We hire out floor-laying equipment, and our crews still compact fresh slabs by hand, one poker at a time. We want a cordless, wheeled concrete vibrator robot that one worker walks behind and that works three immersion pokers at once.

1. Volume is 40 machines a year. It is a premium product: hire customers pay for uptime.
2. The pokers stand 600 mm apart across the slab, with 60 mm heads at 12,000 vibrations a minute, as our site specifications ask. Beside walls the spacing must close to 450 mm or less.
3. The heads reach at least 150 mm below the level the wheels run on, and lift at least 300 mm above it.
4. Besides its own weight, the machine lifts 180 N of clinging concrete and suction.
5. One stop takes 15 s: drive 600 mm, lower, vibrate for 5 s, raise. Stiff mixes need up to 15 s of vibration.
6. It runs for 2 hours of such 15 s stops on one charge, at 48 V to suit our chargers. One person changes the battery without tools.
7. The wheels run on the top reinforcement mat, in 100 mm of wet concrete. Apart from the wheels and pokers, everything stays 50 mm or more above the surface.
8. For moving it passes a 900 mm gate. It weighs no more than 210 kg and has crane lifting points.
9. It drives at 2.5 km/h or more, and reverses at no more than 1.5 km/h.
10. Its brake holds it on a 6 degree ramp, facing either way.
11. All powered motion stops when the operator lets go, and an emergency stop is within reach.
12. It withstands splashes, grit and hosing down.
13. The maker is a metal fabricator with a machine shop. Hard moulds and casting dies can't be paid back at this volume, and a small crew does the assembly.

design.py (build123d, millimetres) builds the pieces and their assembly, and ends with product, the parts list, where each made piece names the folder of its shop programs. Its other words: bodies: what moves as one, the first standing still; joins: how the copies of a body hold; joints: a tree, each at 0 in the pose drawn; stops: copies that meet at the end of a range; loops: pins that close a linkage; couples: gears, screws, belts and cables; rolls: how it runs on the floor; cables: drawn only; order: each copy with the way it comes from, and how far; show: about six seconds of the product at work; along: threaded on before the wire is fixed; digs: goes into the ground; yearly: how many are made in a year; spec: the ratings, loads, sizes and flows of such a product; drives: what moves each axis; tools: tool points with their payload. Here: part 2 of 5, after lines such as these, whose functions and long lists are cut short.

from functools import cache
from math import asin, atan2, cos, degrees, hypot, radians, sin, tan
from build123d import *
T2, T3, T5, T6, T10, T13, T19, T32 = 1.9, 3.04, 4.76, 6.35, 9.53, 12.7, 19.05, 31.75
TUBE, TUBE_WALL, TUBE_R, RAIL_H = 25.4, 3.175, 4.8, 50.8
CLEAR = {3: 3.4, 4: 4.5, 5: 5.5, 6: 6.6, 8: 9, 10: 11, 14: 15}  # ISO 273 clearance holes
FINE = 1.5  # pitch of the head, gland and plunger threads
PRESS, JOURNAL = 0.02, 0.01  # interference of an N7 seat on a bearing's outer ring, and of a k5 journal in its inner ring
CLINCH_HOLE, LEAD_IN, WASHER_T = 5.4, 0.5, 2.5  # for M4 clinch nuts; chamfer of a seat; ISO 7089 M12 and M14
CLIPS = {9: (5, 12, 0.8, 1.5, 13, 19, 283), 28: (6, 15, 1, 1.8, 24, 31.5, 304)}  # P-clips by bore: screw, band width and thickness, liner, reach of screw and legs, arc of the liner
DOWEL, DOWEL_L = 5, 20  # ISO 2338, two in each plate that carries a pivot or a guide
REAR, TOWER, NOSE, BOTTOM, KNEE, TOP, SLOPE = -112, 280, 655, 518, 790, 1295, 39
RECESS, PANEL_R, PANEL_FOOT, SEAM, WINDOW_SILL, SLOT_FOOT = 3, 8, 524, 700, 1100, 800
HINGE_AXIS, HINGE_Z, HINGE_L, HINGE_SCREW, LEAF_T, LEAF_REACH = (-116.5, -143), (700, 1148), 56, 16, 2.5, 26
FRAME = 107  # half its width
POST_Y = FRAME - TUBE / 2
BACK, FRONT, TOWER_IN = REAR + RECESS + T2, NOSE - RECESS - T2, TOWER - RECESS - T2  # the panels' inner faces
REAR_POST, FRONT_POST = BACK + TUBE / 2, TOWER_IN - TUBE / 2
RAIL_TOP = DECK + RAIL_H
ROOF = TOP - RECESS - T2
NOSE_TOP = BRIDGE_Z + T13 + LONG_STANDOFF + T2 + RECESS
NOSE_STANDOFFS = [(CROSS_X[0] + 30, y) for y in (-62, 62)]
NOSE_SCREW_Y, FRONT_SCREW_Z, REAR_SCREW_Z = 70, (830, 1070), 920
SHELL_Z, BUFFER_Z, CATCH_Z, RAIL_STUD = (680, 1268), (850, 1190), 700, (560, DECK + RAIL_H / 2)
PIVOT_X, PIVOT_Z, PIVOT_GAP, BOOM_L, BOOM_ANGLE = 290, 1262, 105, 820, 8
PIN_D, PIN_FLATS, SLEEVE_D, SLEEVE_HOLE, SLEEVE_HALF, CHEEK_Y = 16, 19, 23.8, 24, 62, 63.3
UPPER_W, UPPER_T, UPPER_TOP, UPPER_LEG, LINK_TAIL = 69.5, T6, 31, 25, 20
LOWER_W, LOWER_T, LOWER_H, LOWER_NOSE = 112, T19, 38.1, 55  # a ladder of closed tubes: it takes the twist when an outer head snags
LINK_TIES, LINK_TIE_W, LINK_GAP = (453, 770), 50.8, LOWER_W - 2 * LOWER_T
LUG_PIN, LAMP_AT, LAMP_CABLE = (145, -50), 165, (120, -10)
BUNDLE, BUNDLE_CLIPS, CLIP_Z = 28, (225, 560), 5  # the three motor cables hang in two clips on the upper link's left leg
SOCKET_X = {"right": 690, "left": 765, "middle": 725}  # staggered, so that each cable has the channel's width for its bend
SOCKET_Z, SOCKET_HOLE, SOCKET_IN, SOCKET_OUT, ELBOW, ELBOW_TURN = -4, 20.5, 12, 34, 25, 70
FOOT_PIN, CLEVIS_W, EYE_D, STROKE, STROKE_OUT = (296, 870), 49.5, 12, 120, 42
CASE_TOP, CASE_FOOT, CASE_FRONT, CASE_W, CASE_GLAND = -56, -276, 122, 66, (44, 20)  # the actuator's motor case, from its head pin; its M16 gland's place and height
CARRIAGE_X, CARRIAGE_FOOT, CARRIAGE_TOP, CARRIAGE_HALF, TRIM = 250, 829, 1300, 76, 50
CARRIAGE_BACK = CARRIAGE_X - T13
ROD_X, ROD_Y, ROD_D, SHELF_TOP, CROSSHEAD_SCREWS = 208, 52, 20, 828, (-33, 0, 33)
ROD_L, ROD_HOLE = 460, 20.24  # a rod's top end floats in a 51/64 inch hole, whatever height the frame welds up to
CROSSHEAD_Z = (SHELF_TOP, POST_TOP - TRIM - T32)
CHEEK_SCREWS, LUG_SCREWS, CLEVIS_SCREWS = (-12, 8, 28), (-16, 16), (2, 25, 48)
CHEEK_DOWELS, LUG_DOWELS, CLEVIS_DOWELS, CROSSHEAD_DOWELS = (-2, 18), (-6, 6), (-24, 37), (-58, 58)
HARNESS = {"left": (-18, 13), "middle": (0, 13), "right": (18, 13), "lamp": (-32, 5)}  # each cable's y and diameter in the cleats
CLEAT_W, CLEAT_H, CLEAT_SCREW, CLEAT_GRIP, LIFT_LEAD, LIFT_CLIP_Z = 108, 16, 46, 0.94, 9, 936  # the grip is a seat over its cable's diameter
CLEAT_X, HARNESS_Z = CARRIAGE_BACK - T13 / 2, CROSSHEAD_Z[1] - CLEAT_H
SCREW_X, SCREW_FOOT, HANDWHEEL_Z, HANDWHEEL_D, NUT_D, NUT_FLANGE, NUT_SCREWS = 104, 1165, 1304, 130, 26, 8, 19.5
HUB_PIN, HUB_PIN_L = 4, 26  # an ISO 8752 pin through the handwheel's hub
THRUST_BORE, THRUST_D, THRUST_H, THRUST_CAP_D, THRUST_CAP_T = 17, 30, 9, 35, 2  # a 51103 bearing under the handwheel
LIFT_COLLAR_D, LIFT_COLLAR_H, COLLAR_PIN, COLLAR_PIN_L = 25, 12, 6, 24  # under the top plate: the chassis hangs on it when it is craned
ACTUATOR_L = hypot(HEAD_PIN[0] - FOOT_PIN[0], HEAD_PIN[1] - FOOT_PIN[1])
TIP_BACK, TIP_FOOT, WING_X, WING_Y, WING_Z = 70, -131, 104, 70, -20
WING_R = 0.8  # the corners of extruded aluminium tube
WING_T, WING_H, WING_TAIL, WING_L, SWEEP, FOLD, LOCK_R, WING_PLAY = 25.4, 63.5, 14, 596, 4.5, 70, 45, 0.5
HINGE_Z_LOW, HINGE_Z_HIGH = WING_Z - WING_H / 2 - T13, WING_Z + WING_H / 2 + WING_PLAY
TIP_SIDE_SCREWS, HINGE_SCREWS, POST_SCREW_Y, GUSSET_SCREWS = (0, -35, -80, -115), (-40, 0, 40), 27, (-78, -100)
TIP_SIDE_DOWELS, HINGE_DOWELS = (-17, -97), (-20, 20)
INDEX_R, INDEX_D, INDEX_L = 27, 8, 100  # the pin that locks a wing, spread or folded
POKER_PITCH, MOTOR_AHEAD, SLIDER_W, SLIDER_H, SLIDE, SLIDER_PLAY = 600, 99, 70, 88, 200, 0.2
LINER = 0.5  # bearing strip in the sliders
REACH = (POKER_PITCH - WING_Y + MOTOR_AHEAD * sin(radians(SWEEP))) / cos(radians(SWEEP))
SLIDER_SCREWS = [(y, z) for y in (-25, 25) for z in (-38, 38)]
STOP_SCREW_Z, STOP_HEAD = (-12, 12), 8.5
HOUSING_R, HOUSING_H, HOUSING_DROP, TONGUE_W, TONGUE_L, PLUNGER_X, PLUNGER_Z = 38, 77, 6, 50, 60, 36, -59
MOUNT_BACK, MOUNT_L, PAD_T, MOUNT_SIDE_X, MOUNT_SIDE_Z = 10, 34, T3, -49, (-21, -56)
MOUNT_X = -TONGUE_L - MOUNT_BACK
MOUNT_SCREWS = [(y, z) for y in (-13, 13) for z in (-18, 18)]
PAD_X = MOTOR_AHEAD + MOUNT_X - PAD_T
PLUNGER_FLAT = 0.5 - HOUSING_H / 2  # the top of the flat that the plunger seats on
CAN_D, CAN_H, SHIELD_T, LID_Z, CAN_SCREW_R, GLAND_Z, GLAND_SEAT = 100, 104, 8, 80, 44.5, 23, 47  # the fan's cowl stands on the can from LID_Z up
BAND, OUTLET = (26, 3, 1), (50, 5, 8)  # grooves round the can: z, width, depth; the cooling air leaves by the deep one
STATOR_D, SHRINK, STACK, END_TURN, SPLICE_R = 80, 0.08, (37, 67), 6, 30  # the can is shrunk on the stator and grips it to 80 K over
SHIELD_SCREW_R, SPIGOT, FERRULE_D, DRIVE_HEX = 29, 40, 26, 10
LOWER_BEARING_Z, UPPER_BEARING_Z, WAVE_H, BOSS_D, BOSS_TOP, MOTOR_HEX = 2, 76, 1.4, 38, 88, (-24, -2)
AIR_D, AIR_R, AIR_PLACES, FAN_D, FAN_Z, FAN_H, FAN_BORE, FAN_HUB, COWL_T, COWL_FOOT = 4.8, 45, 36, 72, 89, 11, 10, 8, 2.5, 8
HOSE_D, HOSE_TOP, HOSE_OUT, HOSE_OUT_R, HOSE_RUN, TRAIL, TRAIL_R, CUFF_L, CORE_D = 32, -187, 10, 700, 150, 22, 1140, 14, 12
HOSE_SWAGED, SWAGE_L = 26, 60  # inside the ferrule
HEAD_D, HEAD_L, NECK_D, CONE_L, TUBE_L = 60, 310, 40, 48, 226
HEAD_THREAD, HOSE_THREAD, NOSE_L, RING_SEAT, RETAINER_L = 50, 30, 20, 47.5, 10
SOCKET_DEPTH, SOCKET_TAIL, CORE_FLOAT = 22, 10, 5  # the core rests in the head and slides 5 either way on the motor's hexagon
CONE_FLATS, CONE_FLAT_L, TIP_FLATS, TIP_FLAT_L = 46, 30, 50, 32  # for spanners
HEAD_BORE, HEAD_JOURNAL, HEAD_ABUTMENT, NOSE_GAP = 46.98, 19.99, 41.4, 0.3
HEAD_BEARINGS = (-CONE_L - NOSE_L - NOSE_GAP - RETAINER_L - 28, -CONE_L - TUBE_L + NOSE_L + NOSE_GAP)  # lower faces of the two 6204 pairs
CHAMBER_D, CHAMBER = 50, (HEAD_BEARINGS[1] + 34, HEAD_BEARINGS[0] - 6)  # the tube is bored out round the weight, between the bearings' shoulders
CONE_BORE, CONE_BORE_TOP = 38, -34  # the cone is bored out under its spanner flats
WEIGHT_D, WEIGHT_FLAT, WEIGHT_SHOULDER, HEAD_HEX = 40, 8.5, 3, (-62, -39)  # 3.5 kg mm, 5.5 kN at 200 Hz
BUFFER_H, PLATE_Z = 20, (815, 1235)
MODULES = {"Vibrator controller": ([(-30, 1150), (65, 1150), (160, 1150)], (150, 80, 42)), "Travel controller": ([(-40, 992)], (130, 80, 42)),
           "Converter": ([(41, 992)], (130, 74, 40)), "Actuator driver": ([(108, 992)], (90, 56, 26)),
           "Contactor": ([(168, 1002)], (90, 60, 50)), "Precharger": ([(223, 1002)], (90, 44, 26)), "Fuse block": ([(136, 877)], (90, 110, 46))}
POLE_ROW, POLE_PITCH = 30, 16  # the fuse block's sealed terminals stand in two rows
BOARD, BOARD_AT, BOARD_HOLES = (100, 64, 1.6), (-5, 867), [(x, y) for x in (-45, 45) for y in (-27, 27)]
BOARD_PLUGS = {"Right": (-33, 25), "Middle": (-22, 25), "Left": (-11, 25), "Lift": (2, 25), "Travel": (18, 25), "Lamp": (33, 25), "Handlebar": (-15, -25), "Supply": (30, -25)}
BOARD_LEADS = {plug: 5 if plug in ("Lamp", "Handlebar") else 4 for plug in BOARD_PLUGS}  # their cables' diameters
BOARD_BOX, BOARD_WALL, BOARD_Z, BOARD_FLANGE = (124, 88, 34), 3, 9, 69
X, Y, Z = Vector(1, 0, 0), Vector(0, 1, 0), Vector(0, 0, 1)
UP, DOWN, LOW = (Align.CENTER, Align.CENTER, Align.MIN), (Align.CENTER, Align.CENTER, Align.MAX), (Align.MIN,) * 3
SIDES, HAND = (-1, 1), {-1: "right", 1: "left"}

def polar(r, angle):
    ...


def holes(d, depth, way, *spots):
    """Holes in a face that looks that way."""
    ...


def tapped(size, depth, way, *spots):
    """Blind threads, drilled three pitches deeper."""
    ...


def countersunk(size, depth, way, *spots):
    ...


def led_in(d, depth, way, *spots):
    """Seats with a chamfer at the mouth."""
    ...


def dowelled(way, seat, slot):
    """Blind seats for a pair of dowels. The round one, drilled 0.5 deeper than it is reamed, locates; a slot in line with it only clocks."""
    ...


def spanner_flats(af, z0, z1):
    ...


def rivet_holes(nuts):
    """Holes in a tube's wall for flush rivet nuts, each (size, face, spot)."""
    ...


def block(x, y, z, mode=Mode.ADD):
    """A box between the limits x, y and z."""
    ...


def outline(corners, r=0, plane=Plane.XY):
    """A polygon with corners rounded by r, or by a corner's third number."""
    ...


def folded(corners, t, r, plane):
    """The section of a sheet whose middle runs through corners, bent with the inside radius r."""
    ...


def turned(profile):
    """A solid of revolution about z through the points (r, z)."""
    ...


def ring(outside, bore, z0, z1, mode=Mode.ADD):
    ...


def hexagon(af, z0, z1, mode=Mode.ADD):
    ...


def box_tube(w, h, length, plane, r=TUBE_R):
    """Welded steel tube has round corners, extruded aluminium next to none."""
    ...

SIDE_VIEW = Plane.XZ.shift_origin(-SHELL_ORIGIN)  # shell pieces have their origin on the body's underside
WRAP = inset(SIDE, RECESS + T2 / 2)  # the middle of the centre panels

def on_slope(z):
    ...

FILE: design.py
def make_front_panel():
    with BuildPart() as panel:
        extrude(folded([(WRAP[4][0], WINDOW_SILL), WRAP[4], on_slope(SEAM + 0.5)], T2, 2, SIDE_VIEW), FRAME, both=True)
        block((TOWER_IN, TOWER), (-CLEVIS_W / 2 - 3, CLEVIS_W / 2 + 3), (SLOT_FOOT - BOTTOM, FOOT_PIN[1] - 12 + TRIM - BOTTOM), Mode.SUBTRACT)
        holes(CLEAR[5], T2, -X, *[(TOWER_IN, s * POST_Y, z - BOTTOM) for s in SIDES for z in FRONT_SCREW_Z])
    return panel.part


def make_nose_panel():
    with BuildPart() as panel:
        extrude(folded([on_slope(SEAM - 0.5), WRAP[3], WRAP[2], (WRAP[1][0], PANEL_FOOT)], T2, PANEL_R, SIDE_VIEW), FRAME, both=True)
        holes(CLEAR[5], T2, Z, *[(x, y, NOSE_TOP - RECESS - BOTTOM) for x, y in NOSE_STANDOFFS])
        holes(CLEAR[5], T2, -X, *[(FRONT, s * NOSE_SCREW_Y, RAIL_TOP + TUBE / 2 - BOTTOM) for s in SIDES])
    return panel.part


def make_hinge_frame_leaf():
    half, face, pad = HINGE_L / 2, REAR + RECESS - HINGE_AXIS[0], -POST_Y - HINGE_AXIS[1]
    with BuildPart() as leaf:
        block((1.5, 1.5 + LEAF_T), (0, pad + 10), (-half, half))
        block((1.5, face), (pad - 10, pad + 10), (-half, half))
        block((-2, 3 - LEAF_T), (-11, 0), (-half, half))  # stops the door at a right angle
        ring(10, 0, -half, half)
        block((-12, 12), (-12, 7), (-14.1, 14.1), Mode.SUBTRACT)
        ring(4, 0, -half, half)
        holes(CLEAR[4], 10, X, *[(face, pad, s * HINGE_SCREW) for s in SIDES])
    return leaf.part


def make_hinge_door_leaf():
    with BuildPart() as leaf:
        block((5.5, LEAF_REACH + 8), (3 - LEAF_T, 3), (-HINGE_L / 2, HINGE_L / 2))
        block((0, 6), (3 - LEAF_T, 3), (-14, 14))
        ring(10, 0, -14, 14)
        ring(4.1, 0, -14, 14, Mode.SUBTRACT)
        holes(CLEAR[4], LEAF_T, Y, *[(LEAF_REACH, 3, s * HINGE_SCREW) for s in SIDES])
    return leaf.part


def make_magnet():
    with BuildPart() as magnet:
        ring(20, 0, 0, 7)
        ring(5, 0, -8, 0)
    return magnet.part


def make_strike():
    with BuildPart() as disc:
        ring(24, 0, 0, 3)
    return disc.part


# Depth carriage
def on_carriage(cheek, lug, clevis):
    """The (y, z) of the screws or dowels in the feet of these plates."""
    rows = [(CHEEK_Y + T13 / 2, PIVOT_Z, cheek), (CHEEK_Y + T13 / 2, PIVOT_Z - PIVOT_GAP, lug), ((CLEVIS_W - T13) / 2, FOOT_PIN[1], clevis)]
    return [(s * y, pivot + z) for y, pivot, heights in rows for s in SIDES for z in heights]


CARRIAGE_SCREWS, CARRIAGE_DOWELS = on_carriage(CHEEK_SCREWS, LUG_SCREWS, CLEVIS_SCREWS), on_carriage(CHEEK_DOWELS, LUG_DOWELS, CLEVIS_DOWELS)
CROSSHEAD_HOLES, CROSSHEAD_PINS = [[(y, z + T32 / 2) for z in CROSSHEAD_Z for y in row] for row in (CROSSHEAD_SCREWS, CROSSHEAD_DOWELS)]
LIFT_CLIP_SCREW = (CLIPS[LIFT_LEAD][4], LIFT_CLIP_Z)


def make_carriage_plate():
    with BuildPart() as plate:
        with BuildSketch(Plane.YZ):
            RectangleRounded(2 * CARRIAGE_HALF + 4, CARRIAGE_TOP - CARRIAGE_FOOT, 3, align=(Align.CENTER, Align.MIN))
            with Locations((0, HARNESS_Z - CARRIAGE_FOOT)):
                SlotOverall(80, 28, mode=Mode.SUBTRACT)
            with Locations((0, 200)):
                RectangleRounded(80, 170, 20, mode=Mode.SUBTRACT)
        extrude(amount=T13)
        holes(CLEAR[6], T13, -X, *[(0, y, z - CARRIAGE_FOOT) for y, z in CARRIAGE_SCREWS])
        holes(CLEAR[8], T13, -X, *[(0, y, z - CARRIAGE_FOOT) for y, z in CROSSHEAD_HOLES])
        holes(DOWEL, T13, -X, *[(0, y, z - CARRIAGE_FOOT) for y, z in CARRIAGE_DOWELS + CROSSHEAD_PINS])
        holes(CLEAR[5], T13, -X, (0, LIFT_CLIP_SCREW[0], LIFT_CLIP_SCREW[1] - CARRIAGE_FOOT))
    return plate.part


def make_cable_cleat():
    """Two screws draw a pair of these shut under the upper crosshead: they grip the boom's cables clear of the window's edges."""
    with BuildPart() as cleat:
        with BuildSketch(Plane.YZ):
            with Locations((0, CLEAT_H / 2)):
                Rectangle(CLEAT_W, CLEAT_H)
            for y, d in HARNESS.values():
                with Locations((y, 0)):
                    Circle(CLEAT_GRIP * d / 2, mode=Mode.SUBTRACT)
        extrude(amount=T13 / 2, both=True)
        holes(CLEAR[6], CLEAT_H, Z, *[(0, s * CLEAT_SCREW, CLEAT_H) for s in SIDES])
    return cleat.part


def make_cleat_plate():
    """Spreads the screws' load over the plastic."""
    with BuildPart() as plate:
        with BuildSketch():
            RectangleRounded(T13, CLEAT_W, 2)
        extrude(amount=-T3)
        holes(CLEAR[6], T3, Z, *[(0, s * CLEAT_SCREW, 0) for s in SIDES])
    return plate.part


def crosshead(tail):
    face, (mouth, way) = CARRIAGE_BACK - ROD_X, (0, -Z) if tail else (T32, Z)
    with BuildPart() as head:
        extrude(outline([(-21, -72, 14), (face, -72, 2), (face, 72, 2), (-21, 72, 14), *tail]), T32, dir=Z)
        led_in(23, T32, way, *[(0, s * ROD_Y, mouth) for s in SIDES])  # H7 for the bushes
        tapped(8, 20, X, *[(face, y, T32 / 2) for y in CROSSHEAD_SCREWS])
        dowelled(X, *[(face, y, T32 / 2) for y in CROSSHEAD_DOWELS])
        if tail:
            led_in(NUT_D, T32, way, (SCREW_X - ROD_X, 0, mouth))
            tapped(6, 19, -Z, *[(SCREW_X - ROD_X + s * NUT_SCREWS, 0, 0) for s in SIDES])
            tapped(6, 16, -Z, *[(CLEAT_X - ROD_X, s * CLEAT_SCREW, 0) for s in SIDES])
    return head.part


def make_lower_crosshead():
    return crosshead([])


def make_upper_crosshead():
    end = SCREW_X - ROD_X - 28
    return crosshead([(-21, 32, 12), (end, 20, 12), (end, -20, 12), (-21, -32, 12)])


def make_guide_rod():
    with BuildPart() as rod:
        turned([(0, 0), (ROD_D / 2 - 1, 0), (ROD_D / 2, 1), (ROD_D / 2, ROD_L - 1), (ROD_D / 2 - 1, ROD_L), (0, ROD_L)])
        tapped(8, 20, -Z, (0, 0, 0))
    return rod.part


def make_cheek():
    foot = CARRIAGE_X - PIVOT_X
    with BuildPart() as cheek:
        extrude(outline([(foot, -24), (36, -24, 24), (50, 40, 40), (50, 86, 24), (-22, 86, 4), (-22, 38, 4), (foot, 38)], plane=Plane.XZ), T13 / 2, both=True)
        extrude(outline([(-8, 24), (30, 24), (36, 72), (-8, 72)], 12, Plane.XZ), T13 / 2, both=True, mode=Mode.SUBTRACT)  # lifting eye; a sling's third leg goes round the front axle
        led_in(PIN_D, T13, -Y, (0, -T13 / 2, 0))
        tapped(6, 14, -X, *[(foot, 0, z) for z in CHEEK_SCREWS])
        dowelled(-X, *[(foot, 0, z) for z in CHEEK_DOWELS])
    return cheek.part


def make_pivot_lug():
    foot = CARRIAGE_X - PIVOT_X
    with BuildPart() as lug:
        extrude(outline([(foot, -23), (20, -23, 18), (20, 23, 18), (foot, 23)], plane=Plane.XZ), T13 / 2, both=True)
        led_in(PIN_D, T13, -Y, (0, -T13 / 2, 0))
        tapped(6, 14, -X, *[(foot, 0, z) for z in LUG_SCREWS])
        dowelled(-X, *[(foot, 0, z) for z in LUG_DOWELS])
    return lug.part


def make_clevis_plate():
    foot = CARRIAGE_X - FOOT_PIN[0]
    with BuildPart() as plate:  # the notch lets it ride up in front of the panel
        extrude(outline([(foot, -38), (0, -38, 12), (16, -8, 12), (16, 16, 14), (-15, 16, 5), (-15, -14, 5), (-26, -14, 5), (-26, 58, 4), (foot, 58)], plane=Plane.XZ), T13 / 2, both=True)
        led_in(EYE_D, T13, -Y, (0, -T13 / 2, 0))
        tapped(6, 14, -X, *[(foot, 0, z) for z in CLEVIS_SCREWS])
        dowelled(-X, *[(foot, 0, z) for z in CLEVIS_DOWELS])
    return plate.part


SCREW_TIP, THRUST_Z, HUB_H, HANDWHEEL_PIN = SCREW_FOOT - HANDWHEEL_Z, ROOF - HANDWHEEL_Z, 20, 10
SCREW_NECK, COLLAR_Z = THRUST_Z + THRUST_H + THRUST_CAP_T, THRUST_Z - T10 - 1.3 - LIFT_COLLAR_H  # the collar runs 0.3 under the bush's flange
THREAD_END = COLLAR_Z - 4
DEPTH_SCREW = [(0, SCREW_TIP), (6.5, SCREW_TIP), (8, SCREW_TIP + 1.5), (8, THREAD_END), (6.5, THREAD_END), (6.5, THREAD_END + 3), (7.98, THREAD_END + 3), (7.98, THRUST_Z + 3),
               (THRUST_BORE / 2, THRUST_Z + 4), (THRUST_BORE / 2, SCREW_NECK), (11.5, SCREW_NECK), (12, SCREW_NECK + 0.5), (12, -0.5), (11.5, 0), (5.99, 0), (5.99, HUB_H - 0.5), (5.49, HUB_H), (0, HUB_H)]


def make_depth_screw():
    with BuildPart() as screw:
        turned(DEPTH_SCREW)
        holes(HUB_PIN, 20, X, (10, 0, HANDWHEEL_PIN))
        holes(COLLAR_PIN, 20, X, (10, 0, COLLAR_Z + LIFT_COLLAR_H / 2))
    return screw.part


LIFT_COLLAR = [(8.5, 0), (LIFT_COLLAR_D / 2 - 0.5, 0), (LIFT_COLLAR_D / 2, 0.5), (LIFT_COLLAR_D / 2, LIFT_COLLAR_H - 0.5), (LIFT_COLLAR_D / 2 - 0.5, LIFT_COLLAR_H),
               (8.5, LIFT_COLLAR_H), (8, LIFT_COLLAR_H - 0.5), (8, 0.5)]


def make_lift_collar():
    with BuildPart() as collar:
        turned(LIFT_COLLAR)
        holes(COLLAR_PIN, LIFT_COLLAR_D, X, (LIFT_COLLAR_D / 2, 0, LIFT_COLLAR_H / 2))
    return collar.part


CAP_TOP = THRUST_H + THRUST_CAP_T
THRUST_CAP = [(THRUST_D / 2 + 0.5, 0.8), (THRUST_CAP_D / 2, 0.8), (THRUST_CAP_D / 2, CAP_TOP - 1), (THRUST_CAP_D / 2 - 1, CAP_TOP), (THRUST_BORE / 2 + 0.03, CAP_TOP),
              (THRUST_BORE / 2 + 0.03, THRUST_H), (THRUST_D / 2 + 0.5, THRUST_H)]


def make_thrust_cap():
    """Keeps the grease in the bearing and the slurry out."""
    with BuildPart() as cap:
        turned(THRUST_CAP)
    return cap.part


DEPTH_NUT = [(8, -NUT_FLANGE), (24.5, -NUT_FLANGE), (25, 0.5 - NUT_FLANGE), (25, -0.5), (24.5, 0), (NUT_D / 2 - 0.03, 0), (NUT_D / 2 - 0.03, 15), (NUT_D / 2 - 1, 16), (8, 16)]


def make_depth_nut():
    with BuildPart() as nut:
        turned(DEPTH_NUT)
        holes(CLEAR[6], NUT_FLANGE, Z, *[(s * NUT_SCREWS, 0, 0) for s in SIDES])
    return nut.part


def make_handwheel():
    r, high = HANDWHEEL_D / 2 - 8, 29
    with BuildPart() as wheel:
        turned([(6, 0), (13, 0), (15, HUB_H, 3), (6, HUB_H)])
        with Locations((0, 0, high)):
            Torus(r, 8)
        for angle in (45, 135, 225, 315):
            extrude(outline([(12, 8), (r, high - 4), (r, high + 2), (12, 16)], plane=Plane.XZ.rotated((0, 0, angle))), 6, both=True)
        with BuildSketch(Plane.XZ):  # crank handle
            with BuildLine():
                grip = Spline((r + 4, high + 11), (r + 7.5, high + 32), (r, high + 46), tangents=((0.1, 1), (-1, 0)))
                Polyline(grip @ 1, (r, high), (r + 4, high), grip @ 0)
            make_face()
        revolve(axis=Axis((r, 0, 0), Z))
        holes(HUB_PIN, 40, Y, (0, 20, HANDWHEEL_PIN))
    return wheel.part


# Boom
def make_link_lug():
    edge = -UPPER_LEG - LUG_PIN[1]
    with BuildPart() as lug:  # butt welded under the channel's leg, which the brake could not fold so deep; its toes run out on a radius and are dressed
        extrude(outline([(-62, edge), (-62, edge - 2), (-37, edge - 2, 30), (-18, -19, 14), (20, -19, 16), (76, edge - 2, 100), (114, edge - 2), (114, edge)], plane=Plane.XZ), UPPER_T / 2, both=True)
        holes(EYE_D, UPPER_T, Y, (0, UPPER_T / 2, 0))
    return lug.part


def make_upper_link():
    y, top, end = (UPPER_W - UPPER_T) / 2, UPPER_TOP - UPPER_T / 2, BOOM_L + LINK_TAIL
    with BuildPart() as link:
        extrude(folded([(-y, -UPPER_LEG), (-y, top), (y, top), (y, -UPPER_LEG)], UPPER_T, 10, Plane.YZ.offset(-LINK_TAIL)), end + LINK_TAIL, dir=X)
        fillet([e for e in link.edges().filter_by(Axis.Y) if e.center().Z < 1 - UPPER_LEG], 14)
        holes(SLEEVE_HOLE, UPPER_W, Y, *[(x, UPPER_W / 2, 0) for x in (0, BOOM_L)])
        for side, hand in HAND.items():
            holes(SOCKET_HOLE, UPPER_T, side * Y, (SOCKET_X[hand], side * UPPER_W / 2, SOCKET_Z))
        holes(SOCKET_HOLE, UPPER_T, Z, (SOCKET_X["middle"], 0, UPPER_TOP))
        holes(CLEAR[8], UPPER_T, Z, (LAMP_AT, 0, UPPER_TOP))
        holes(10, UPPER_T, Z, (*LAMP_CABLE, UPPER_TOP))
        holes(CLEAR[6], UPPER_T, Y, *[(x, UPPER_W / 2, CLIP_Z) for x in BUNDLE_CLIPS])
    return link.part


def make_lower_link():
    """One of the ladder's two rails."""
    with BuildPart() as tube:
        box_tube(LOWER_T, LOWER_H, LINK_TAIL + BOOM_L + LOWER_NOSE, Plane.YZ.offset(-LINK_TAIL), WING_R)
        holes(SLEEVE_HOLE, LOWER_T, Y, *[(x, LOWER_T / 2, 0) for x in (0, BOOM_L)])
    return tube.part


def make_link_tie():
    with BuildPart() as tube:
        box_tube(LINK_TIE_W, TUBE, LINK_GAP, Plane.XZ.offset(-LINK_GAP / 2), WING_R)
        holes(4, TUBE_WALL, -Z, (0, 0, -TUBE / 2))  # vent for welding
    return tube.part


SLEEVE = [(9.5, -SLEEVE_HALF), (SLEEVE_D / 2 - 0.5, -SLEEVE_HALF), (SLEEVE_D / 2, 0.5 - SLEEVE_HALF), (SLEEVE_D / 2, SLEEVE_HALF - 0.5), (SLEEVE_D / 2 - 0.5, SLEEVE_HALF), (9.5, SLEEVE_HALF), (9, SLEEVE_HALF - 0.5), (9, 0.5 - SLEEVE_HALF)]


def make_pivot_sleeve():
    with BuildPart() as sleeve:
        turned(SLEEVE)
    return sleeve.part


PIN_GRIP = 2 * (CHEEK_Y + T13)
PIN_SHANK = PIN_GRIP - 0.2  # the nut grips the plates, and the shoulder then saves the bushes' end float
PIN_LAND = PIN_SHANK + 1.5  # centres the washer, ahead of the thread's relief
BOOM_PIN = [(0, 6), (10, 6), (11, 5), (11, 0), (PIN_D / 2 - 0.02, 0), (PIN_D / 2 - 0.02, 0.5 - PIN_SHANK), (PIN_D / 2 - 0.5, -PIN_SHANK), (6, -PIN_SHANK), (6, -PIN_LAND),
            (4.8, -PIN_LAND), (4.8, -PIN_LAND - 3), (6, -PIN_LAND - 3), (6, -PIN_SHANK - 20.8), (4.8, -PIN_SHANK - 22), (0, -PIN_SHANK - 22)]


def make_boom_pin():
    with BuildPart() as pin:
        turned(BOOM_PIN)
        spanner_flats(PIN_FLATS, 0, 6)
    return pin.part


def make_actuator_housing():
    wide = UPPER_W - 2 * UPPER_T - 0.6
    with BuildPart() as housing:
        Cylinder(15, wide, rotation=(90, 0, 0))
        extrude(outline([(-14, 0), (-20, CASE_TOP), (20, CASE_TOP), (14, 0)], plane=Plane.XZ), 22, both=True)
        extrude(outline([(-21, -22), (21, -22), (21, 22), (-21, 22)], 6, Plane.XY.offset(CASE_TOP)), CASE_TOP - CASE_FOOT, dir=-Z)
        holes(28.1, 200, -Z, (0, 0, CASE_FOOT))
        holes(EYE_D + 0.1, wide, Y, (0, wide / 2, 0))
    return housing.part


def make_actuator_motor():
    half = CASE_W / 2
    with BuildPart() as case:
        extrude(outline([(-24, -half, 8), (CASE_FRONT, -half, 30), (CASE_FRONT, half, 30), (-24, half, 8)], plane=Plane.XY.offset(CASE_TOP)), CASE_TOP - CASE_FOOT, dir=-Z)
        fillet(case.faces().sort_by(Axis.Z)[0].edges(), 4)
        extrude(outline([(-30, -70), (19, -70, 16), (19, -250, 8), (4, -258, 6), (4, CASE_FOOT), (-30, CASE_FOOT)], plane=Plane.XZ), half, both=True, mode=Mode.SUBTRACT)  # bares the tube
        extrude(outline([(-6, 3 - half, 14), (CASE_FRONT - 8, 3 - half, 27), (CASE_FRONT - 8, half - 3, 27), (-6, half - 3, 14)], plane=Plane.XY.offset(CASE_TOP)), 26, dir=Z)  # gear cover
        fillet(case.faces().sort_by(Axis.Z)[-1].edges(), 12)
        extrude(outline([(-23, -24), (23, -24), (23, 24), (-23, 24)], 7, Plane.XY.offset(CASE_FOOT + 6)), 26, dir=-Z)  # wiper cap
        add(make_actuator_housing(), mode=Mode.SUBTRACT)
        holes(28.1, 220, -Z, (0, 0, CASE_FOOT - 20))
        holes(16, 8, -Z, (CASE_GLAND[0], 0, CASE_FOOT))
    return case.part


def make_actuator_gland():
    high = CASE_GLAND[1]
    with BuildPart() as gland:
        turned([(0, -7), (8, -7), (8, high - 4), (9, high - 4), (9, high, 2.5), (0, high)])
        hexagon(20, 0, 4)
        hexagon(20, 7, high - 4)
        ring(LIFT_LEAD, 0, -7, high, Mode.SUBTRACT)
    return gland.part


def make_actuator_rod():
    wide = CLEVIS_W - 2 * T13 - 0.5
    with BuildPart() as rod:
        turned([(0, -12), (10, -12), (14, -6), (14, ACTUATOR_L - 74 - STROKE_OUT), (0, ACTUATOR_L - 74 - STROKE_OUT)])
        for side in SIDES:
            block((-15, 15), (side * wide / 2, side * 15), (-12, 26), Mode.SUBTRACT)
        holes(EYE_D + 0.1, 30, Y, (0, 15, 0))
    return rod.part


def make_lamp():
    with BuildPart() as lamp:
        turned([(0, -16), (4, -16), (4, 0), (22, 0), (20, 8), (10, 20), (10, 32), (0, 32)])
        revolve(outline([(-22, 55), (-22, 81, 20), (20, 83), (20, 79), (17, 79), (17, 55)], plane=Plane.XZ), Axis((0, 0, 55), X))
    return lamp.part


def make_lamp_lens():
    with BuildPart() as lens:
        ring(48, 0, 0, 3)
    return lens.part


# Tip bracket and wings
def make_tip_side():
    with BuildPart() as plate:
        extrude(outline([(-22, 22, 18), (-22, -18, 14), (24, -34, 12), (24, -72, 12), (-22, -86, 14), (-22, TIP_FOOT, 20), (TIP_BACK, TIP_FOOT), (TIP_BACK, 22)], plane=Plane.XZ), T13 / 2, both=True)
        led_in(PIN_D, T13, -Y, *[(0, -T13 / 2, z) for z in (0, -PIVOT_GAP)])
        tapped(6, 14, X, *[(TIP_BACK, 0, z) for z in TIP_SIDE_SCREWS])
        dowelled(X, *[(TIP_BACK, 0, z) for z in TIP_SIDE_DOWELS])
    return plate.part


TIP_BACK_SCREWS = [(y, z + T13 / 2) for z in (HINGE_Z_LOW, HINGE_Z_HIGH) for y in HINGE_SCREWS] + [(0, z) for z in GUSSET_SCREWS]
TIP_SIDE_PINS = [(s * (CHEEK_Y + T13 / 2), z) for s in SIDES for z in TIP_SIDE_DOWELS]
HINGE_PINS = [(y, z + T13 / 2) for z in (HINGE_Z_LOW, HINGE_Z_HIGH) for y in HINGE_DOWELS]


def make_tip_back():
    half, top = CHEEK_Y + T13 + 4, HINGE_Z_HIGH + T13
    with BuildPart() as plate:
        extrude(outline([(-half, TIP_FOOT), (half, TIP_FOOT), (half, top), (-half, top)], 4, Plane.YZ), T13, dir=X)
        countersunk(6, T13, X, *[(T13, s * (CHEEK_Y + T13 / 2), z) for s in SIDES for z in TIP_SIDE_SCREWS])
        holes(CLEAR[6], T13, -X, *[(0, y, z) for y, z in TIP_BACK_SCREWS])
        holes(DOWEL, T13, -X, *[(0, y, z) for y, z in TIP_SIDE_PINS + HINGE_PINS])
    return plate.part


def make_hinge_plate():
    back, trim = TIP_BACK + T13 - WING_X, degrees(0.5 / LOCK_R)
    half = [(back, 130), (20, 130, 20), (57, 100, 20), (57, 72, 10), (PAD_X, 46, 8)]
    with BuildPart() as plate:
        extrude(outline(half + [(x, -y, *r) for x, y, *r in half[::-1]]), T13, dir=Z)
        with BuildSketch():  # the wing's clamp screw runs in these slots
            for side in SIDES:
                SlotArc(CenterArc((0, side * WING_Y), LOCK_R, side * (90 - trim), -side * (FOLD - 2 * trim), mode=Mode.PRIVATE), CLEAR[10])
        extrude(amount=T13, mode=Mode.SUBTRACT)
        led_in(EYE_D, T13, -Z, *[(0, s * WING_Y, 0) for s in SIDES])
        holes(INDEX_D + 0.1, T13, Z, *[(x, s * (WING_Y + y), T13) for y, x in (polar(INDEX_R, SWEEP), polar(INDEX_R, FOLD)) for s in SIDES])
        holes(CLEAR[5], T13, -Z, *[(PAD_X - T13 / 2, s * POST_SCREW_Y, 0) for s in SIDES])
        tapped(6, 14, -X, *[(back, y, T13 / 2) for y in HINGE_SCREWS])
        dowelled(-X, *[(back, y, T13 / 2) for y in HINGE_DOWELS])
    return plate.part


def make_centre_post():
    high = WING_H + WING_PLAY
    with BuildPart() as plate:
        block((-T13, 0), (-SLIDER_W / 2, SLIDER_W / 2), (0, high))
        holes(6, T13, X, *[(0, y, WING_H / 2 - HOUSING_DROP + z) for y, z in MOUNT_SCREWS])
        for way, z in ((-Z, 0), (Z, high)):
            tapped(5, 14, way, *[(-T13 / 2, s * POST_SCREW_Y, z) for s in SIDES])
    return plate.part


def make_gusset():
    with BuildPart() as plate:
        extrude(outline([(0, HINGE_Z_LOW - 0.3), (0, TIP_FOOT + 6), (16, TIP_FOOT + 6, 6), (78, HINGE_Z_LOW - 8, 4), (78, HINGE_Z_LOW - 0.3)], plane=Plane.XZ), T13 / 2, both=True)
        extrude(outline([(22, HINGE_Z_LOW - 9), (22, TIP_FOOT + 23), (62, HINGE_Z_LOW - 9)], 4, Plane.XZ), T13 / 2, both=True, mode=Mode.SUBTRACT)
        tapped(6, 14, -X, *[(0, 0, z) for z in GUSSET_SCREWS])
    return plate.part


OUTER_STOP, INNER_STOP = REACH + (SLIDER_W + STOP_HEAD) / 2, REACH - SLIDE - (SLIDER_W + STOP_HEAD) / 2
WING_NUTS = [*[(5, X, (WING_T / 2, OUTER_STOP, z)) for z in STOP_SCREW_Z], (5, -X, (-WING_T / 2, INNER_STOP, 0))]  # for the slider's stops


def make_wing():
    with BuildPart() as tube:
        box_tube(WING_T, WING_H, WING_L + WING_TAIL, Plane.XZ.offset(-WING_L), WING_R)
        holes(EYE_D + 0.2, WING_H, Z, (0, 0, WING_H / 2))
        holes(INDEX_D + 0.5, WING_H, Z, (0, INDEX_R, WING_H / 2))
        holes(10.5, WING_H, Z, (0, LOCK_R, WING_H / 2))
        rivet_holes(WING_NUTS)
    return tube.part


def make_wing_insert():
    w, h = WING_T / 2 - TUBE_WALL - 0.15, WING_H / 2 - TUBE_WALL - 0.15
    with BuildPart() as insert:
        block((-w, w), (-WING_TAIL, LOCK_R + 25), (-h, h))
        holes(EYE_D, 2 * h, Z, (0, 0, h))
        holes(INDEX_D + 0.1, 2 * h, Z, (0, INDEX_R, h))
        tapped(10, 26, -Z, (0, LOCK_R, -h))
    return insert.part


def make_lock_pin():
    r = INDEX_D / 2 - 0.03
    with BuildPart() as pin:  # the sprung ball at its tip isn't drawn
        turned([(0, -INDEX_L), (r - 1, -INDEX_L), (r, 2 - INDEX_L), (r, 0), (7, 0), (7, 3), (5, 3), (5, 15), (9, 17, 1), (9, 24, 2), (0, 24)])
    return pin.part


def make_tube_plug(wide, high, head, depth):
    with BuildPart() as cap:
        block((-wide / 2, wide / 2), (0, head), (-high / 2, high / 2))
        fillet(cap.faces().sort_by(Axis.Y)[-1].edges(), 2)
        w, h = wide / 2 - TUBE_WALL + 0.05, high / 2 - TUBE_WALL + 0.05  # its ribs as the tube crushes them
        block((-w, w), (-depth, 0), (-h, h))
    return cap.part


SLIDER_BACK, SLIDER_SLOT = -WING_T / 2 - SLIDER_PLAY - LINER, WING_H / 2 + SLIDER_PLAY + LINER


def make_slider():
    with BuildPart() as slider:
        extrude(outline([(-SLIDER_W / 2, -SLIDER_H / 2), (SLIDER_W / 2, -SLIDER_H / 2), (SLIDER_W / 2, SLIDER_H / 2), (-SLIDER_W / 2, SLIDER_H / 2)], 2, Plane.YZ.offset(SLIDER_BACK)), PAD_X - SLIDER_BACK, dir=X)
        block((SLIDER_BACK, -SLIDER_BACK), (-SLIDER_W, SLIDER_W), (-SLIDER_SLOT, SLIDER_SLOT), Mode.SUBTRACT)
        holes(6, PAD_X, X, *[(PAD_X, y, z - HOUSING_DROP) for y, z in MOUNT_SCREWS])
        holes(6, SLIDER_H / 2, Z, (0, 0, SLIDER_H / 2))
        tapped(5, 12, -X, *[(SLIDER_BACK, y, z) for y, z in SLIDER_SCREWS])
    return slider.part


def make_slider_back():
    with BuildPart() as plate:
        with BuildSketch(Plane.YZ):
            RectangleRounded(SLIDER_W, SLIDER_H, 2)
        extrude(amount=-T6)
        holes(CLEAR[5], T6, X, *[(0, y, z) for y, z in SLIDER_SCREWS])
    return plate.part

def make_slot_liner():
    with BuildPart() as film:
        block((SLIDER_BACK, -SLIDER_BACK), (-SLIDER_W / 2, SLIDER_W / 2), (-SLIDER_SLOT, SLIDER_SLOT))
        block((SLIDER_BACK, -SLIDER_BACK - LINER), (-SLIDER_W, SLIDER_W), (LINER - SLIDER_SLOT, SLIDER_SLOT - LINER), Mode.SUBTRACT)
        holes(8, LINER, Z, (0, 0, SLIDER_SLOT))
    return film.part


def make_back_liner():
    with BuildPart() as film:
        block((0, LINER), (-SLIDER_W / 2, SLIDER_W / 2), (1 - WING_H / 2, WING_H / 2 - 1))
    return film.part


# Vibrator motor
def make_mount_pad():
    with BuildPart() as pad:
        with BuildSketch(Plane.YZ):
            RectangleRounded(SLIDER_W, HOUSING_H, 2)
        extrude(amount=-PAD_T)
        holes(CLEAR[6], PAD_T, X, *[(0, y, z) for y, z in MOUNT_SCREWS])
    return pad.part


def make_motor_mount():
    with BuildPart() as mount:
        with BuildSketch(Plane.YZ):
            RectangleRounded(SLIDER_W, HOUSING_H, 2)
        extrude(amount=MOUNT_L)
        block((MOUNT_BACK, MOUNT_L), (-TONGUE_W / 2 - 0.05, TONGUE_W / 2 + 0.05), (-HOUSING_H, HOUSING_H), Mode.SUBTRACT)
        countersunk(6, MOUNT_BACK, X, *[(MOUNT_BACK, y, z) for y, z in MOUNT_SCREWS])
        for side in SIDES:
            countersunk(6, SLIDER_W / 2, side * Y, *[(MOUNT_SIDE_X - MOUNT_X, side * SLIDER_W / 2, z + HOUSING_H / 2) for z in MOUNT_SIDE_Z])
    return mount.part


SHIELD_SCREWS, CAN_SCREWS = [polar(SHIELD_SCREW_R, a) for a in (0, 90, 180, 270)], [polar(CAN_SCREW_R, a) for a in (45, 135, 225, 315)]


def make_coupling_housing():
    with BuildPart() as housing:
        with BuildSketch() as plan:
            Circle(HOUSING_R)
            Rectangle(TONGUE_L, TONGUE_W, align=(Align.MAX, Align.CENTER))
            fillet(plan.vertices().filter_by_position(Axis.X, -HOUSING_R, 0), 10)
        extrude(amount=-HOUSING_H)
        block((PLUNGER_X, HOUSING_R), (-HOUSING_R, HOUSING_R), (-HOUSING_H, PLUNGER_FLAT), Mode.SUBTRACT)
        holes(SPIGOT, 4, Z, (0, 0, 0))
        holes(FERRULE_D, HOUSING_H, Z, (0, 0, 0))
        tapped(5, 16, Z, *[(x, y, 0) for x, y in SHIELD_SCREWS])
        holes(12, PLUNGER_X, X, (PLUNGER_X, 0, PLUNGER_Z))
        for side in SIDES:
            tapped(6, 12, side * Y, *[(MOUNT_SIDE_X, side * TONGUE_W / 2, z) for z in MOUNT_SIDE_Z])
    return housing.part


# Both outer rings slide in H6 seats, and O-rings in them stop creep; a wave washer over the 6001 presses the rotor down on the shield
SHIELD_TOP, SEAT_TOP, CAN_BORE = LOWER_BEARING_Z + 9, UPPER_BEARING_Z + 8 + WAVE_H, STATOR_D - SHRINK
SHIELD = [(12.5, -3), (SPIGOT / 2 - 0.5, -3), (SPIGOT / 2 - 0.02, -2.5), (SPIGOT / 2 - 0.02, 0), (CAN_D / 2 - 0.5, 0), (CAN_D / 2, 0.5), (CAN_D / 2, SHIELD_T - 0.5), (CAN_D / 2 - 0.5, SHIELD_T), (CAN_BORE / 2 - 0.02, SHIELD_T),
          (CAN_BORE / 2 - 0.02, SHIELD_TOP - 0.5), (CAN_BORE / 2 - 0.5, SHIELD_TOP), (16.5, SHIELD_TOP), (16, SHIELD_TOP - 0.5), (16, LOWER_BEARING_Z), (12.5, LOWER_BEARING_Z)]


def make_end_shield():
    with BuildPart() as shield:
        turned(SHIELD)
        countersunk(5, SHIELD_TOP, Z, *[(x, y, SHIELD_TOP) for x, y in SHIELD_SCREWS])
        holes(CLEAR[5], SHIELD_T, -Z, *[(x, y, 0) for x, y in CAN_SCREWS])
    return shield.part


CAN = [(CAN_BORE / 2 + 0.5, SHIELD_T), (CAN_D / 2 - 0.5, SHIELD_T), (CAN_D / 2, SHIELD_T + 0.5),
       *[p for z, wide, deep in (BAND, OUTLET) for p in ((CAN_D / 2, z), (CAN_D / 2 - deep, z), (CAN_D / 2 - deep, z + wide), (CAN_D / 2, z + wide))],
       (CAN_D / 2, LID_Z - 1.5), (CAN_D / 2 - 1.5, LID_Z), (BOSS_D / 2, LID_Z), (BOSS_D / 2, BOSS_TOP - 1), (BOSS_D / 2 - 1, BOSS_TOP), (7, BOSS_TOP), (7, SEAT_TOP), (14, SEAT_TOP),
       (14, UPPER_BEARING_Z - 0.5), (14.5, UPPER_BEARING_Z - 1), (CAN_BORE / 2 - 2, UPPER_BEARING_Z - 1), (CAN_BORE / 2 - 2, STACK[1]), (CAN_BORE / 2, STACK[1]), (CAN_BORE / 2, SHIELD_T + 0.5)]
WALL_PLACES = [polar(AIR_R, 360 * k / AIR_PLACES) for k in range(AIR_PLACES)]
COWL_SCREWS = WALL_PLACES[::AIR_PLACES // 3]


def make_motor_can():
    with BuildPart() as can:
        turned(CAN)
        tapped(5, 14, -Z, *[(x, y, SHIELD_T) for x, y in CAN_SCREWS])
        holes(AIR_D, LID_Z - OUTLET[0] - OUTLET[1], Z, *[(x, y, LID_Z) for x, y in WALL_PLACES if (x, y) not in COWL_SCREWS])
        tapped(3, 9, Z, *[(x, y, LID_Z) for x, y in COWL_SCREWS])
        block((-CAN_D / 2, CAN_D / 2), (GLAND_SEAT, CAN_D), (SHIELD_T, OUTLET[0]), Mode.SUBTRACT)  # a flat for the gland's sealing ring
        holes(20, 13, Y, (0, GLAND_SEAT, GLAND_Z))
    return can.part


def make_fan():
    with BuildPart() as fan:
        ring(FAN_D, 0, 0, 1.5)
        ring(18, 0, 0, FAN_HUB)
        with PolarLocations(FAN_D / 2 - 10, 9):
            Box(19, 1.2, FAN_H, align=UP)
        ring(FAN_BORE - 0.04, 0, 0, FAN_HUB, Mode.SUBTRACT)
    return fan.part


def make_fan_cowl():
    r, inside = CAN_D / 2, CAN_H - COWL_T
    with BuildPart() as cowl:
        turned([(r - COWL_T, LID_Z), (r - 1, LID_Z), (r, LID_Z + 1), (r, CAN_H, 1.5), (0, CAN_H), (0, inside), (r - COWL_T, inside)])
        with Locations(*[(x, y, LID_Z) for x, y in COWL_SCREWS]):
            Cylinder(4, inside - LID_Z, align=UP)
        holes(6, CAN_H - LID_Z - COWL_FOOT, Z, *[(x, y, CAN_H) for x, y in COWL_SCREWS])
        holes(CLEAR[3], COWL_FOOT, -Z, *[(x, y, LID_Z) for x, y in COWL_SCREWS])
        with BuildSketch(Plane.XY.offset(CAN_H)):  # the air's inlet
            with PolarLocations(21, 12):
                SlotOverall(20, 4)
        extrude(amount=-COWL_T, mode=Mode.SUBTRACT)
    return cowl.part


def make_stator():
    with BuildPart() as stator:
        ring(STATOR_D, 45, *STACK)
        with PolarLocations(29, 12):  # windings
            with Locations((0, 0, sum(STACK) / 2)):
                Box(11, 11, STACK[1] - STACK[0] + 2 * END_TURN)
        block((-9, 9), (18, SPLICE_R), (GLAND_Z - 8, STACK[0] - END_TURN + 1))  # its tails, crimped to the lead's cores and sleeved while the can is open
    return stator.part


def make_wave_washer():
    """Three waves, at its working height; it is 3.4 high when free."""
    wave = (WAVE_H - 0.3) / 2
    with BuildPart() as washer:
        rims = [Edge.make_spline([(*polar(d / 2, a), wave + polar(wave, 3 * a)[0]) for a in range(0, 360, 10)], periodic=True) for d in (23, 27.6)]
        extrude(Face.make_surface_from_curves(*rims), 0.3, dir=Z)
    return washer.part


def make_rotor():
    with BuildPart() as rotor:
        ring(44, 17, *STACK)
    return rotor.part


LOWER_SEAT, UPPER_SEAT = [(d + JOURNAL) / 2 for d in (15, 12)]  # radii of the journals
MOTOR_SHAFT = [(0, MOTOR_HEX[0]), (3.5, MOTOR_HEX[0]), (7, MOTOR_HEX[0] + 3.5), (7, LOWER_BEARING_Z - 2), (LOWER_SEAT, LOWER_BEARING_Z - 1), (LOWER_SEAT, SHIELD_TOP), (9.5, SHIELD_TOP), (10, SHIELD_TOP + 0.5),
               (10, STACK[0]), (8.48, STACK[0]), (8.48, UPPER_BEARING_Z - 0.5), (7.98, UPPER_BEARING_Z), (UPPER_SEAT, UPPER_BEARING_Z), (UPPER_SEAT, UPPER_BEARING_Z + 8), (5.75, UPPER_BEARING_Z + 8.5),
               (5.75, FAN_Z), (FAN_BORE / 2, FAN_Z), (FAN_BORE / 2, FAN_Z + FAN_HUB), (FAN_BORE / 2 - 0.5, FAN_Z + FAN_HUB + 0.5), (0, FAN_Z + FAN_HUB + 0.5)]


def drive_hexagon(z0, z1):
    """Cuts a shaft's pointed end down to the hexagon that the core's socket takes."""
    with BuildSketch(Plane.XY.offset(z0)) as sketch:
        Circle(DRIVE_HEX)
        RegularPolygon(DRIVE_HEX / 2 - 0.04, 6, major_radius=False, mode=Mode.SUBTRACT)
    extrude(sketch.sketch, z1 - z0, mode=Mode.SUBTRACT)


def make_motor_shaft():
    with BuildPart() as shaft:
        turned(MOTOR_SHAFT)
        drive_hexagon(*MOTOR_HEX)
    return shaft.part


# Flexible shaft
@cache
def hose_path():
    with BuildLine(Plane.XZ) as path:
        out = JernArc((0, HOSE_TOP), (0, -1), HOSE_OUT_R, HOSE_OUT)
    run = Edge.make_line(path.line @ 1, path.line @ 1 + (path.line % 1) * HOSE_RUN)
    centre = run @ 1 - Vector(cos(radians(HOSE_OUT)), 0, sin(radians(HOSE_OUT))) * TRAIL_R
    back = Edge.make_tangent_arc(run @ 1, run % 1, centre + Vector(cos(radians(TRAIL)), 0, -sin(radians(TRAIL))) * TRAIL_R)
    return Wire([path.edge(), run, back])


HEAD_PLACE = Pos(hose_path() @ 1) * Rot(0, TRAIL, 0) * Pos(0, 0, -CUFF_L)


def make_hose():
    with BuildPart() as hose:
        with BuildSketch(Plane.XY.offset(HOSE_TOP)):
            Circle(HOSE_D / 2)
            Circle(CORE_D / 2 + 1, mode=Mode.SUBTRACT)
        sweep(path=hose_path())
        ring(HOSE_SWAGED, CORE_D + 2, HOSE_TOP, HOSE_TOP + SWAGE_L)
    return hose.part


def make_core_socket():
    with BuildPart() as socket:
        ring(18, 0, -SOCKET_TAIL, SOCKET_DEPTH)
        hexagon(DRIVE_HEX, 0, SOCKET_DEPTH, Mode.SUBTRACT)
        with Locations((0, 0, SOCKET_DEPTH)):
            Cone(DRIVE_HEX / 2 - 0.5, DRIVE_HEX / 2 + 2, 2.5, align=DOWN, mode=Mode.SUBTRACT)
    return socket.part


def make_ferrule():
    r, bore = FERRULE_D / 2 - 0.03, CORE_D / 2 + 1
    crimps = [p for z in (-128, -146, -164) for p in ((16, z), (15, z - 3), (16.5, z - 7))]
    with BuildPart() as ferrule:
        turned([(bore, -45), (r - 3, -45), (r, -50), (r, -HOUSING_H), (17.5, -HOUSING_H), (17.5, -HOUSING_H - 6), (15, -122), *crimps, (16.5, HOSE_TOP), (bore, HOSE_TOP)])
        ring(HOSE_SWAGED, 0, HOSE_TOP, HOSE_TOP + SWAGE_L, Mode.SUBTRACT)
        ring(FERRULE_D, FERRULE_D - 6.6, PLUNGER_Z - 3.45, PLUNGER_Z + 3.05, Mode.SUBTRACT)  # the plunger finds this groove at any angle
    return ferrule.part


def make_cuff():
    with BuildPart() as cuff:
        turned([(CORE_D / 2 + 1, CUFF_L), (18, CUFF_L), (19, CUFF_L - 2), (19, 0), (HOSE_THREAD / 2, 0), (HOSE_THREAD / 2, -16), (HOSE_THREAD / 2 - 1, -17), (CORE_D / 2 + 1, -17)])
        spanner_flats(36, 0, CUFF_L)
    return cuff.part


# Head
def spigot(z, way):
    """The threaded end of the cone or tip, from the shoulder at z that tightens on the tube: O-ring groove, M50 x 1.5 and a nose that backs the pressed rings."""
    r = HEAD_THREAD / 2
    return [(q, z + way * d) for q, d in ((HEAD_D / 2, 0), (RING_SEAT / 2, 0), (RING_SEAT / 2, 3), (r, 3), (r, 14), (r - 2, 16), (r - 2, NOSE_L - 0.5), (r - 2.5, NOSE_L))]


CONE = [(HOSE_THREAD / 2, 0), (NECK_D / 2, 0), (HEAD_D / 2, 6 - CONE_L), *spigot(-CONE_L, -1), (CONE_BORE / 2, -CONE_L - NOSE_L), (CONE_BORE / 2, CONE_BORE_TOP - 5),
        (HOSE_THREAD / 2 - FINE / 2, CONE_BORE_TOP), (HOSE_THREAD / 2 - FINE / 2, -20), (HOSE_THREAD / 2, -20)]
TIP_SHOULDER = -CONE_L - TUBE_L
TIP_STEM = [*spigot(TIP_SHOULDER, 1), (17, TIP_SHOULDER + NOSE_L), (17, TIP_SHOULDER), (0, TIP_SHOULDER)]


def make_head_cone():
    with BuildPart() as cone:
        turned(CONE)
        spanner_flats(CONE_FLATS, -CONE_FLAT_L, 0)
    return cone.part


def make_head_tip():
    r = HEAD_D / 2
    with BuildPart() as tip:
        with BuildSketch(Plane.XZ):
            with BuildLine():
                Polyline((r, r - HEAD_L), *TIP_STEM, (0, -HEAD_L))
                RadiusArc((0, -HEAD_L), (r, r - HEAD_L), -r)
            make_face()
        revolve(axis=Axis.Z)
        spanner_flats(TIP_FLATS, -HEAD_L, TIP_FLAT_L - HEAD_L)
    return tip.part


def mouth(z, way, seat):
    """One end of the head tube's bore: O-ring land, thread, relief and the bearings' seat."""
    r = HEAD_THREAD / 2
    steps = ((r + 0.85, 0), (r + 0.35, 0.8), (r + 0.35, 3), (r, 3), (r, 16), (r + 0.35, 16), (r + 0.35, 19), (HEAD_BORE / 2 + LEAD_IN, 19), (HEAD_BORE / 2, 19 + LEAD_IN))
    return [(q, z + way * d) for q, d in steps] + [(HEAD_BORE / 2, seat), (HEAD_ABUTMENT / 2, seat)]


HEAD_TUBE = [(HEAD_D / 2, TIP_SHOULDER), (HEAD_D / 2, -CONE_L), *mouth(-CONE_L, -1, HEAD_BEARINGS[0]),
             (HEAD_ABUTMENT / 2, CHAMBER[1]), (CHAMBER_D / 2, CHAMBER[1]), (CHAMBER_D / 2, CHAMBER[0]), (HEAD_ABUTMENT / 2, CHAMBER[0]), *mouth(TIP_SHOULDER, 1, HEAD_BEARINGS[1] + 28)[::-1]]


def make_head_tube():
    with BuildPart() as tube:
        turned(HEAD_TUBE)
    return tube.part


RETAINER = [(18, 0), (23, 0), (23.51, 0.5), (23.51, RETAINER_L - 0.5), (23, RETAINER_L), (12, RETAINER_L), (12, 7.5), (17.5, 7.5), (17.5, 0.5)]


def make_seal_retainer():
    with BuildPart() as retainer:
        turned(RETAINER)
    return retainer.part


WEIGHT = (HEAD_BEARINGS[1] + 28, HEAD_BEARINGS[0] - 0.2)
FLAT = (WEIGHT[0] + WEIGHT_SHOULDER, WEIGHT[1] - WEIGHT_SHOULDER)
ECCENTRIC = [(0, HEAD_BEARINGS[1] - 1), (9, HEAD_BEARINGS[1] - 1), (HEAD_JOURNAL / 2, HEAD_BEARINGS[1]), (HEAD_JOURNAL / 2, WEIGHT[0]), (13, WEIGHT[0]), (13, FLAT[0]), (WEIGHT_D / 2, FLAT[0] + 2),
             (WEIGHT_D / 2, FLAT[1] - 2), (13, FLAT[1]), (13, WEIGHT[1]), (HEAD_JOURNAL / 2, WEIGHT[1]), (HEAD_JOURNAL / 2, HEAD_HEX[0] - 5), (7, HEAD_HEX[0] - 1), (7, HEAD_HEX[1] - 3.5), (3.5, HEAD_HEX[1]), (0, HEAD_HEX[1])]


def make_eccentric():
    with BuildPart() as shaft:
        turned(ECCENTRIC)
        block((-WEIGHT_D, -WEIGHT_FLAT), (-WEIGHT_D, WEIGHT_D), FLAT, Mode.SUBTRACT)
        drive_hexagon(*HEAD_HEX)
    return shaft.part


# Electrics
def module_screws(name):
    spots, (length, _, _) = MODULES[name]
    return [(x, z + s * (length / 2 - 6)) for x, z in spots for s in SIDES]


BUFFERS = [(x, z) for x in (REAR_POST, FRONT_POST) for z in BUFFER_Z]
UNIT_SCREWS = [at for name in MODULES for at in module_screws(name)] + [(BOARD_AT[0] + s * BOARD_FLANGE, BOARD_AT[1]) for s in SIDES]
LID_SCREWS = [(a * (BOARD_BOX[0] / 2 - 6), b * (BOARD_BOX[1] / 2 - 6)) for a in SIDES for b in SIDES]


def make_electronics_plate():
    with BuildPart() as plate:
        extrude(outline([(x, z - PLATE_Z[0]) for x, z in ((REAR_POST - 9, PLATE_Z[0]), (FRONT_POST + 9, PLATE_Z[0]), (FRONT_POST + 9, PLATE_Z[1]), (REAR_POST - 9, PLATE_Z[1]))], 6, Plane.XZ), T3, dir=Y)
        holes(CLEAR[6], T3, -Y, *[(x, 0, z - PLATE_Z[0]) for x, z in BUFFERS])
        holes(CLINCH_HOLE, T3, -Y, *[(x, 0, z - PLATE_Z[0]) for x, z in UNIT_SCREWS])
    return plate.part


def make_module(name, fins=0, rows=1):
    """A sealed unit on a flange with two screw holes, its keyed sockets in rows on top."""
    length, wide, high = MODULES[name][1]
    with BuildPart() as unit:
        with BuildSketch():
            RectangleRounded(wide, length, 4)
        extrude(amount=3)
        with BuildSketch():
            RectangleRounded(wide - 2, length - 26, 5)
        extrude(amount=high - 8)
        if fins:
            with Locations((0, 11, high - 8)):
                with GridLocations((wide - 14) / (fins - 1), 0, fins, 1):
                    Box(2, length - 56, 8, align=UP)
        block((6 - wide / 2, wide / 2 - 6), (15 - length / 2, 33 + (rows - 1) * POLE_ROW - length / 2), (high - 8, high))
        holes(CLEAR[4], 3, Z, *[(0, s * (length / 2 - 6), 3) for s in SIDES])
    return unit.part


def make_logic_board():
    with BuildPart() as board:
        Box(*BOARD, align=UP)
        holes(3.2, BOARD[2], -Z, *[(x, y, 0) for x, y in BOARD_HOLES])
    return board.part


def make_board_box():
    length, wide, high = BOARD_BOX
    with BuildPart() as box:
        with BuildSketch():
            RectangleRounded(2 * BOARD_FLANGE + 12, 40, 4)
        extrude(amount=3)
        with BuildSketch():
            RectangleRounded(length, wide, 6)
        extrude(amount=high)
        with BuildSketch(Plane.XY.offset(BOARD_WALL)):
            RectangleRounded(length - 2 * BOARD_WALL, wide - 2 * BOARD_WALL, 3)
            with Locations(*LID_SCREWS):
                Circle(5, mode=Mode.SUBTRACT)
        extrude(amount=high, mode=Mode.SUBTRACT)
        with Locations(*BOARD_HOLES):
            Cylinder(3.5, BOARD_Z, align=UP)
        holes(3, 6, Z, *[(x, y, BOARD_Z) for x, y in BOARD_HOLES])
        holes(3, 10, Z, *[(x, y, high) for x, y in LID_SCREWS])
        holes(CLEAR[4], 3, Z, *[(s * BOARD_FLANGE, 0, 3) for s in SIDES])
    return box.part


def make_board_lid():
    """A membrane grips each cable over its socket; the gasket under the rim isn't drawn"""
    with BuildPart() as lid:
        with BuildSketch():
            RectangleRounded(*BOARD_BOX[:2], 6)
        extrude(amount=BOARD_WALL)
        with Locations(*BOARD_PLUGS.values()):
            Cone(5, 4, BOARD_WALL + 3, align=UP)
        for plug, (x, y) in BOARD_PLUGS.items():
            holes(BOARD_LEADS[plug], BOARD_WALL + 3, -Z, (x, y, 0))
        holes(CLEAR[3], BOARD_WALL, -Z, *[(x, y, 0) for x, y in LID_SCREWS])
    return lid.part
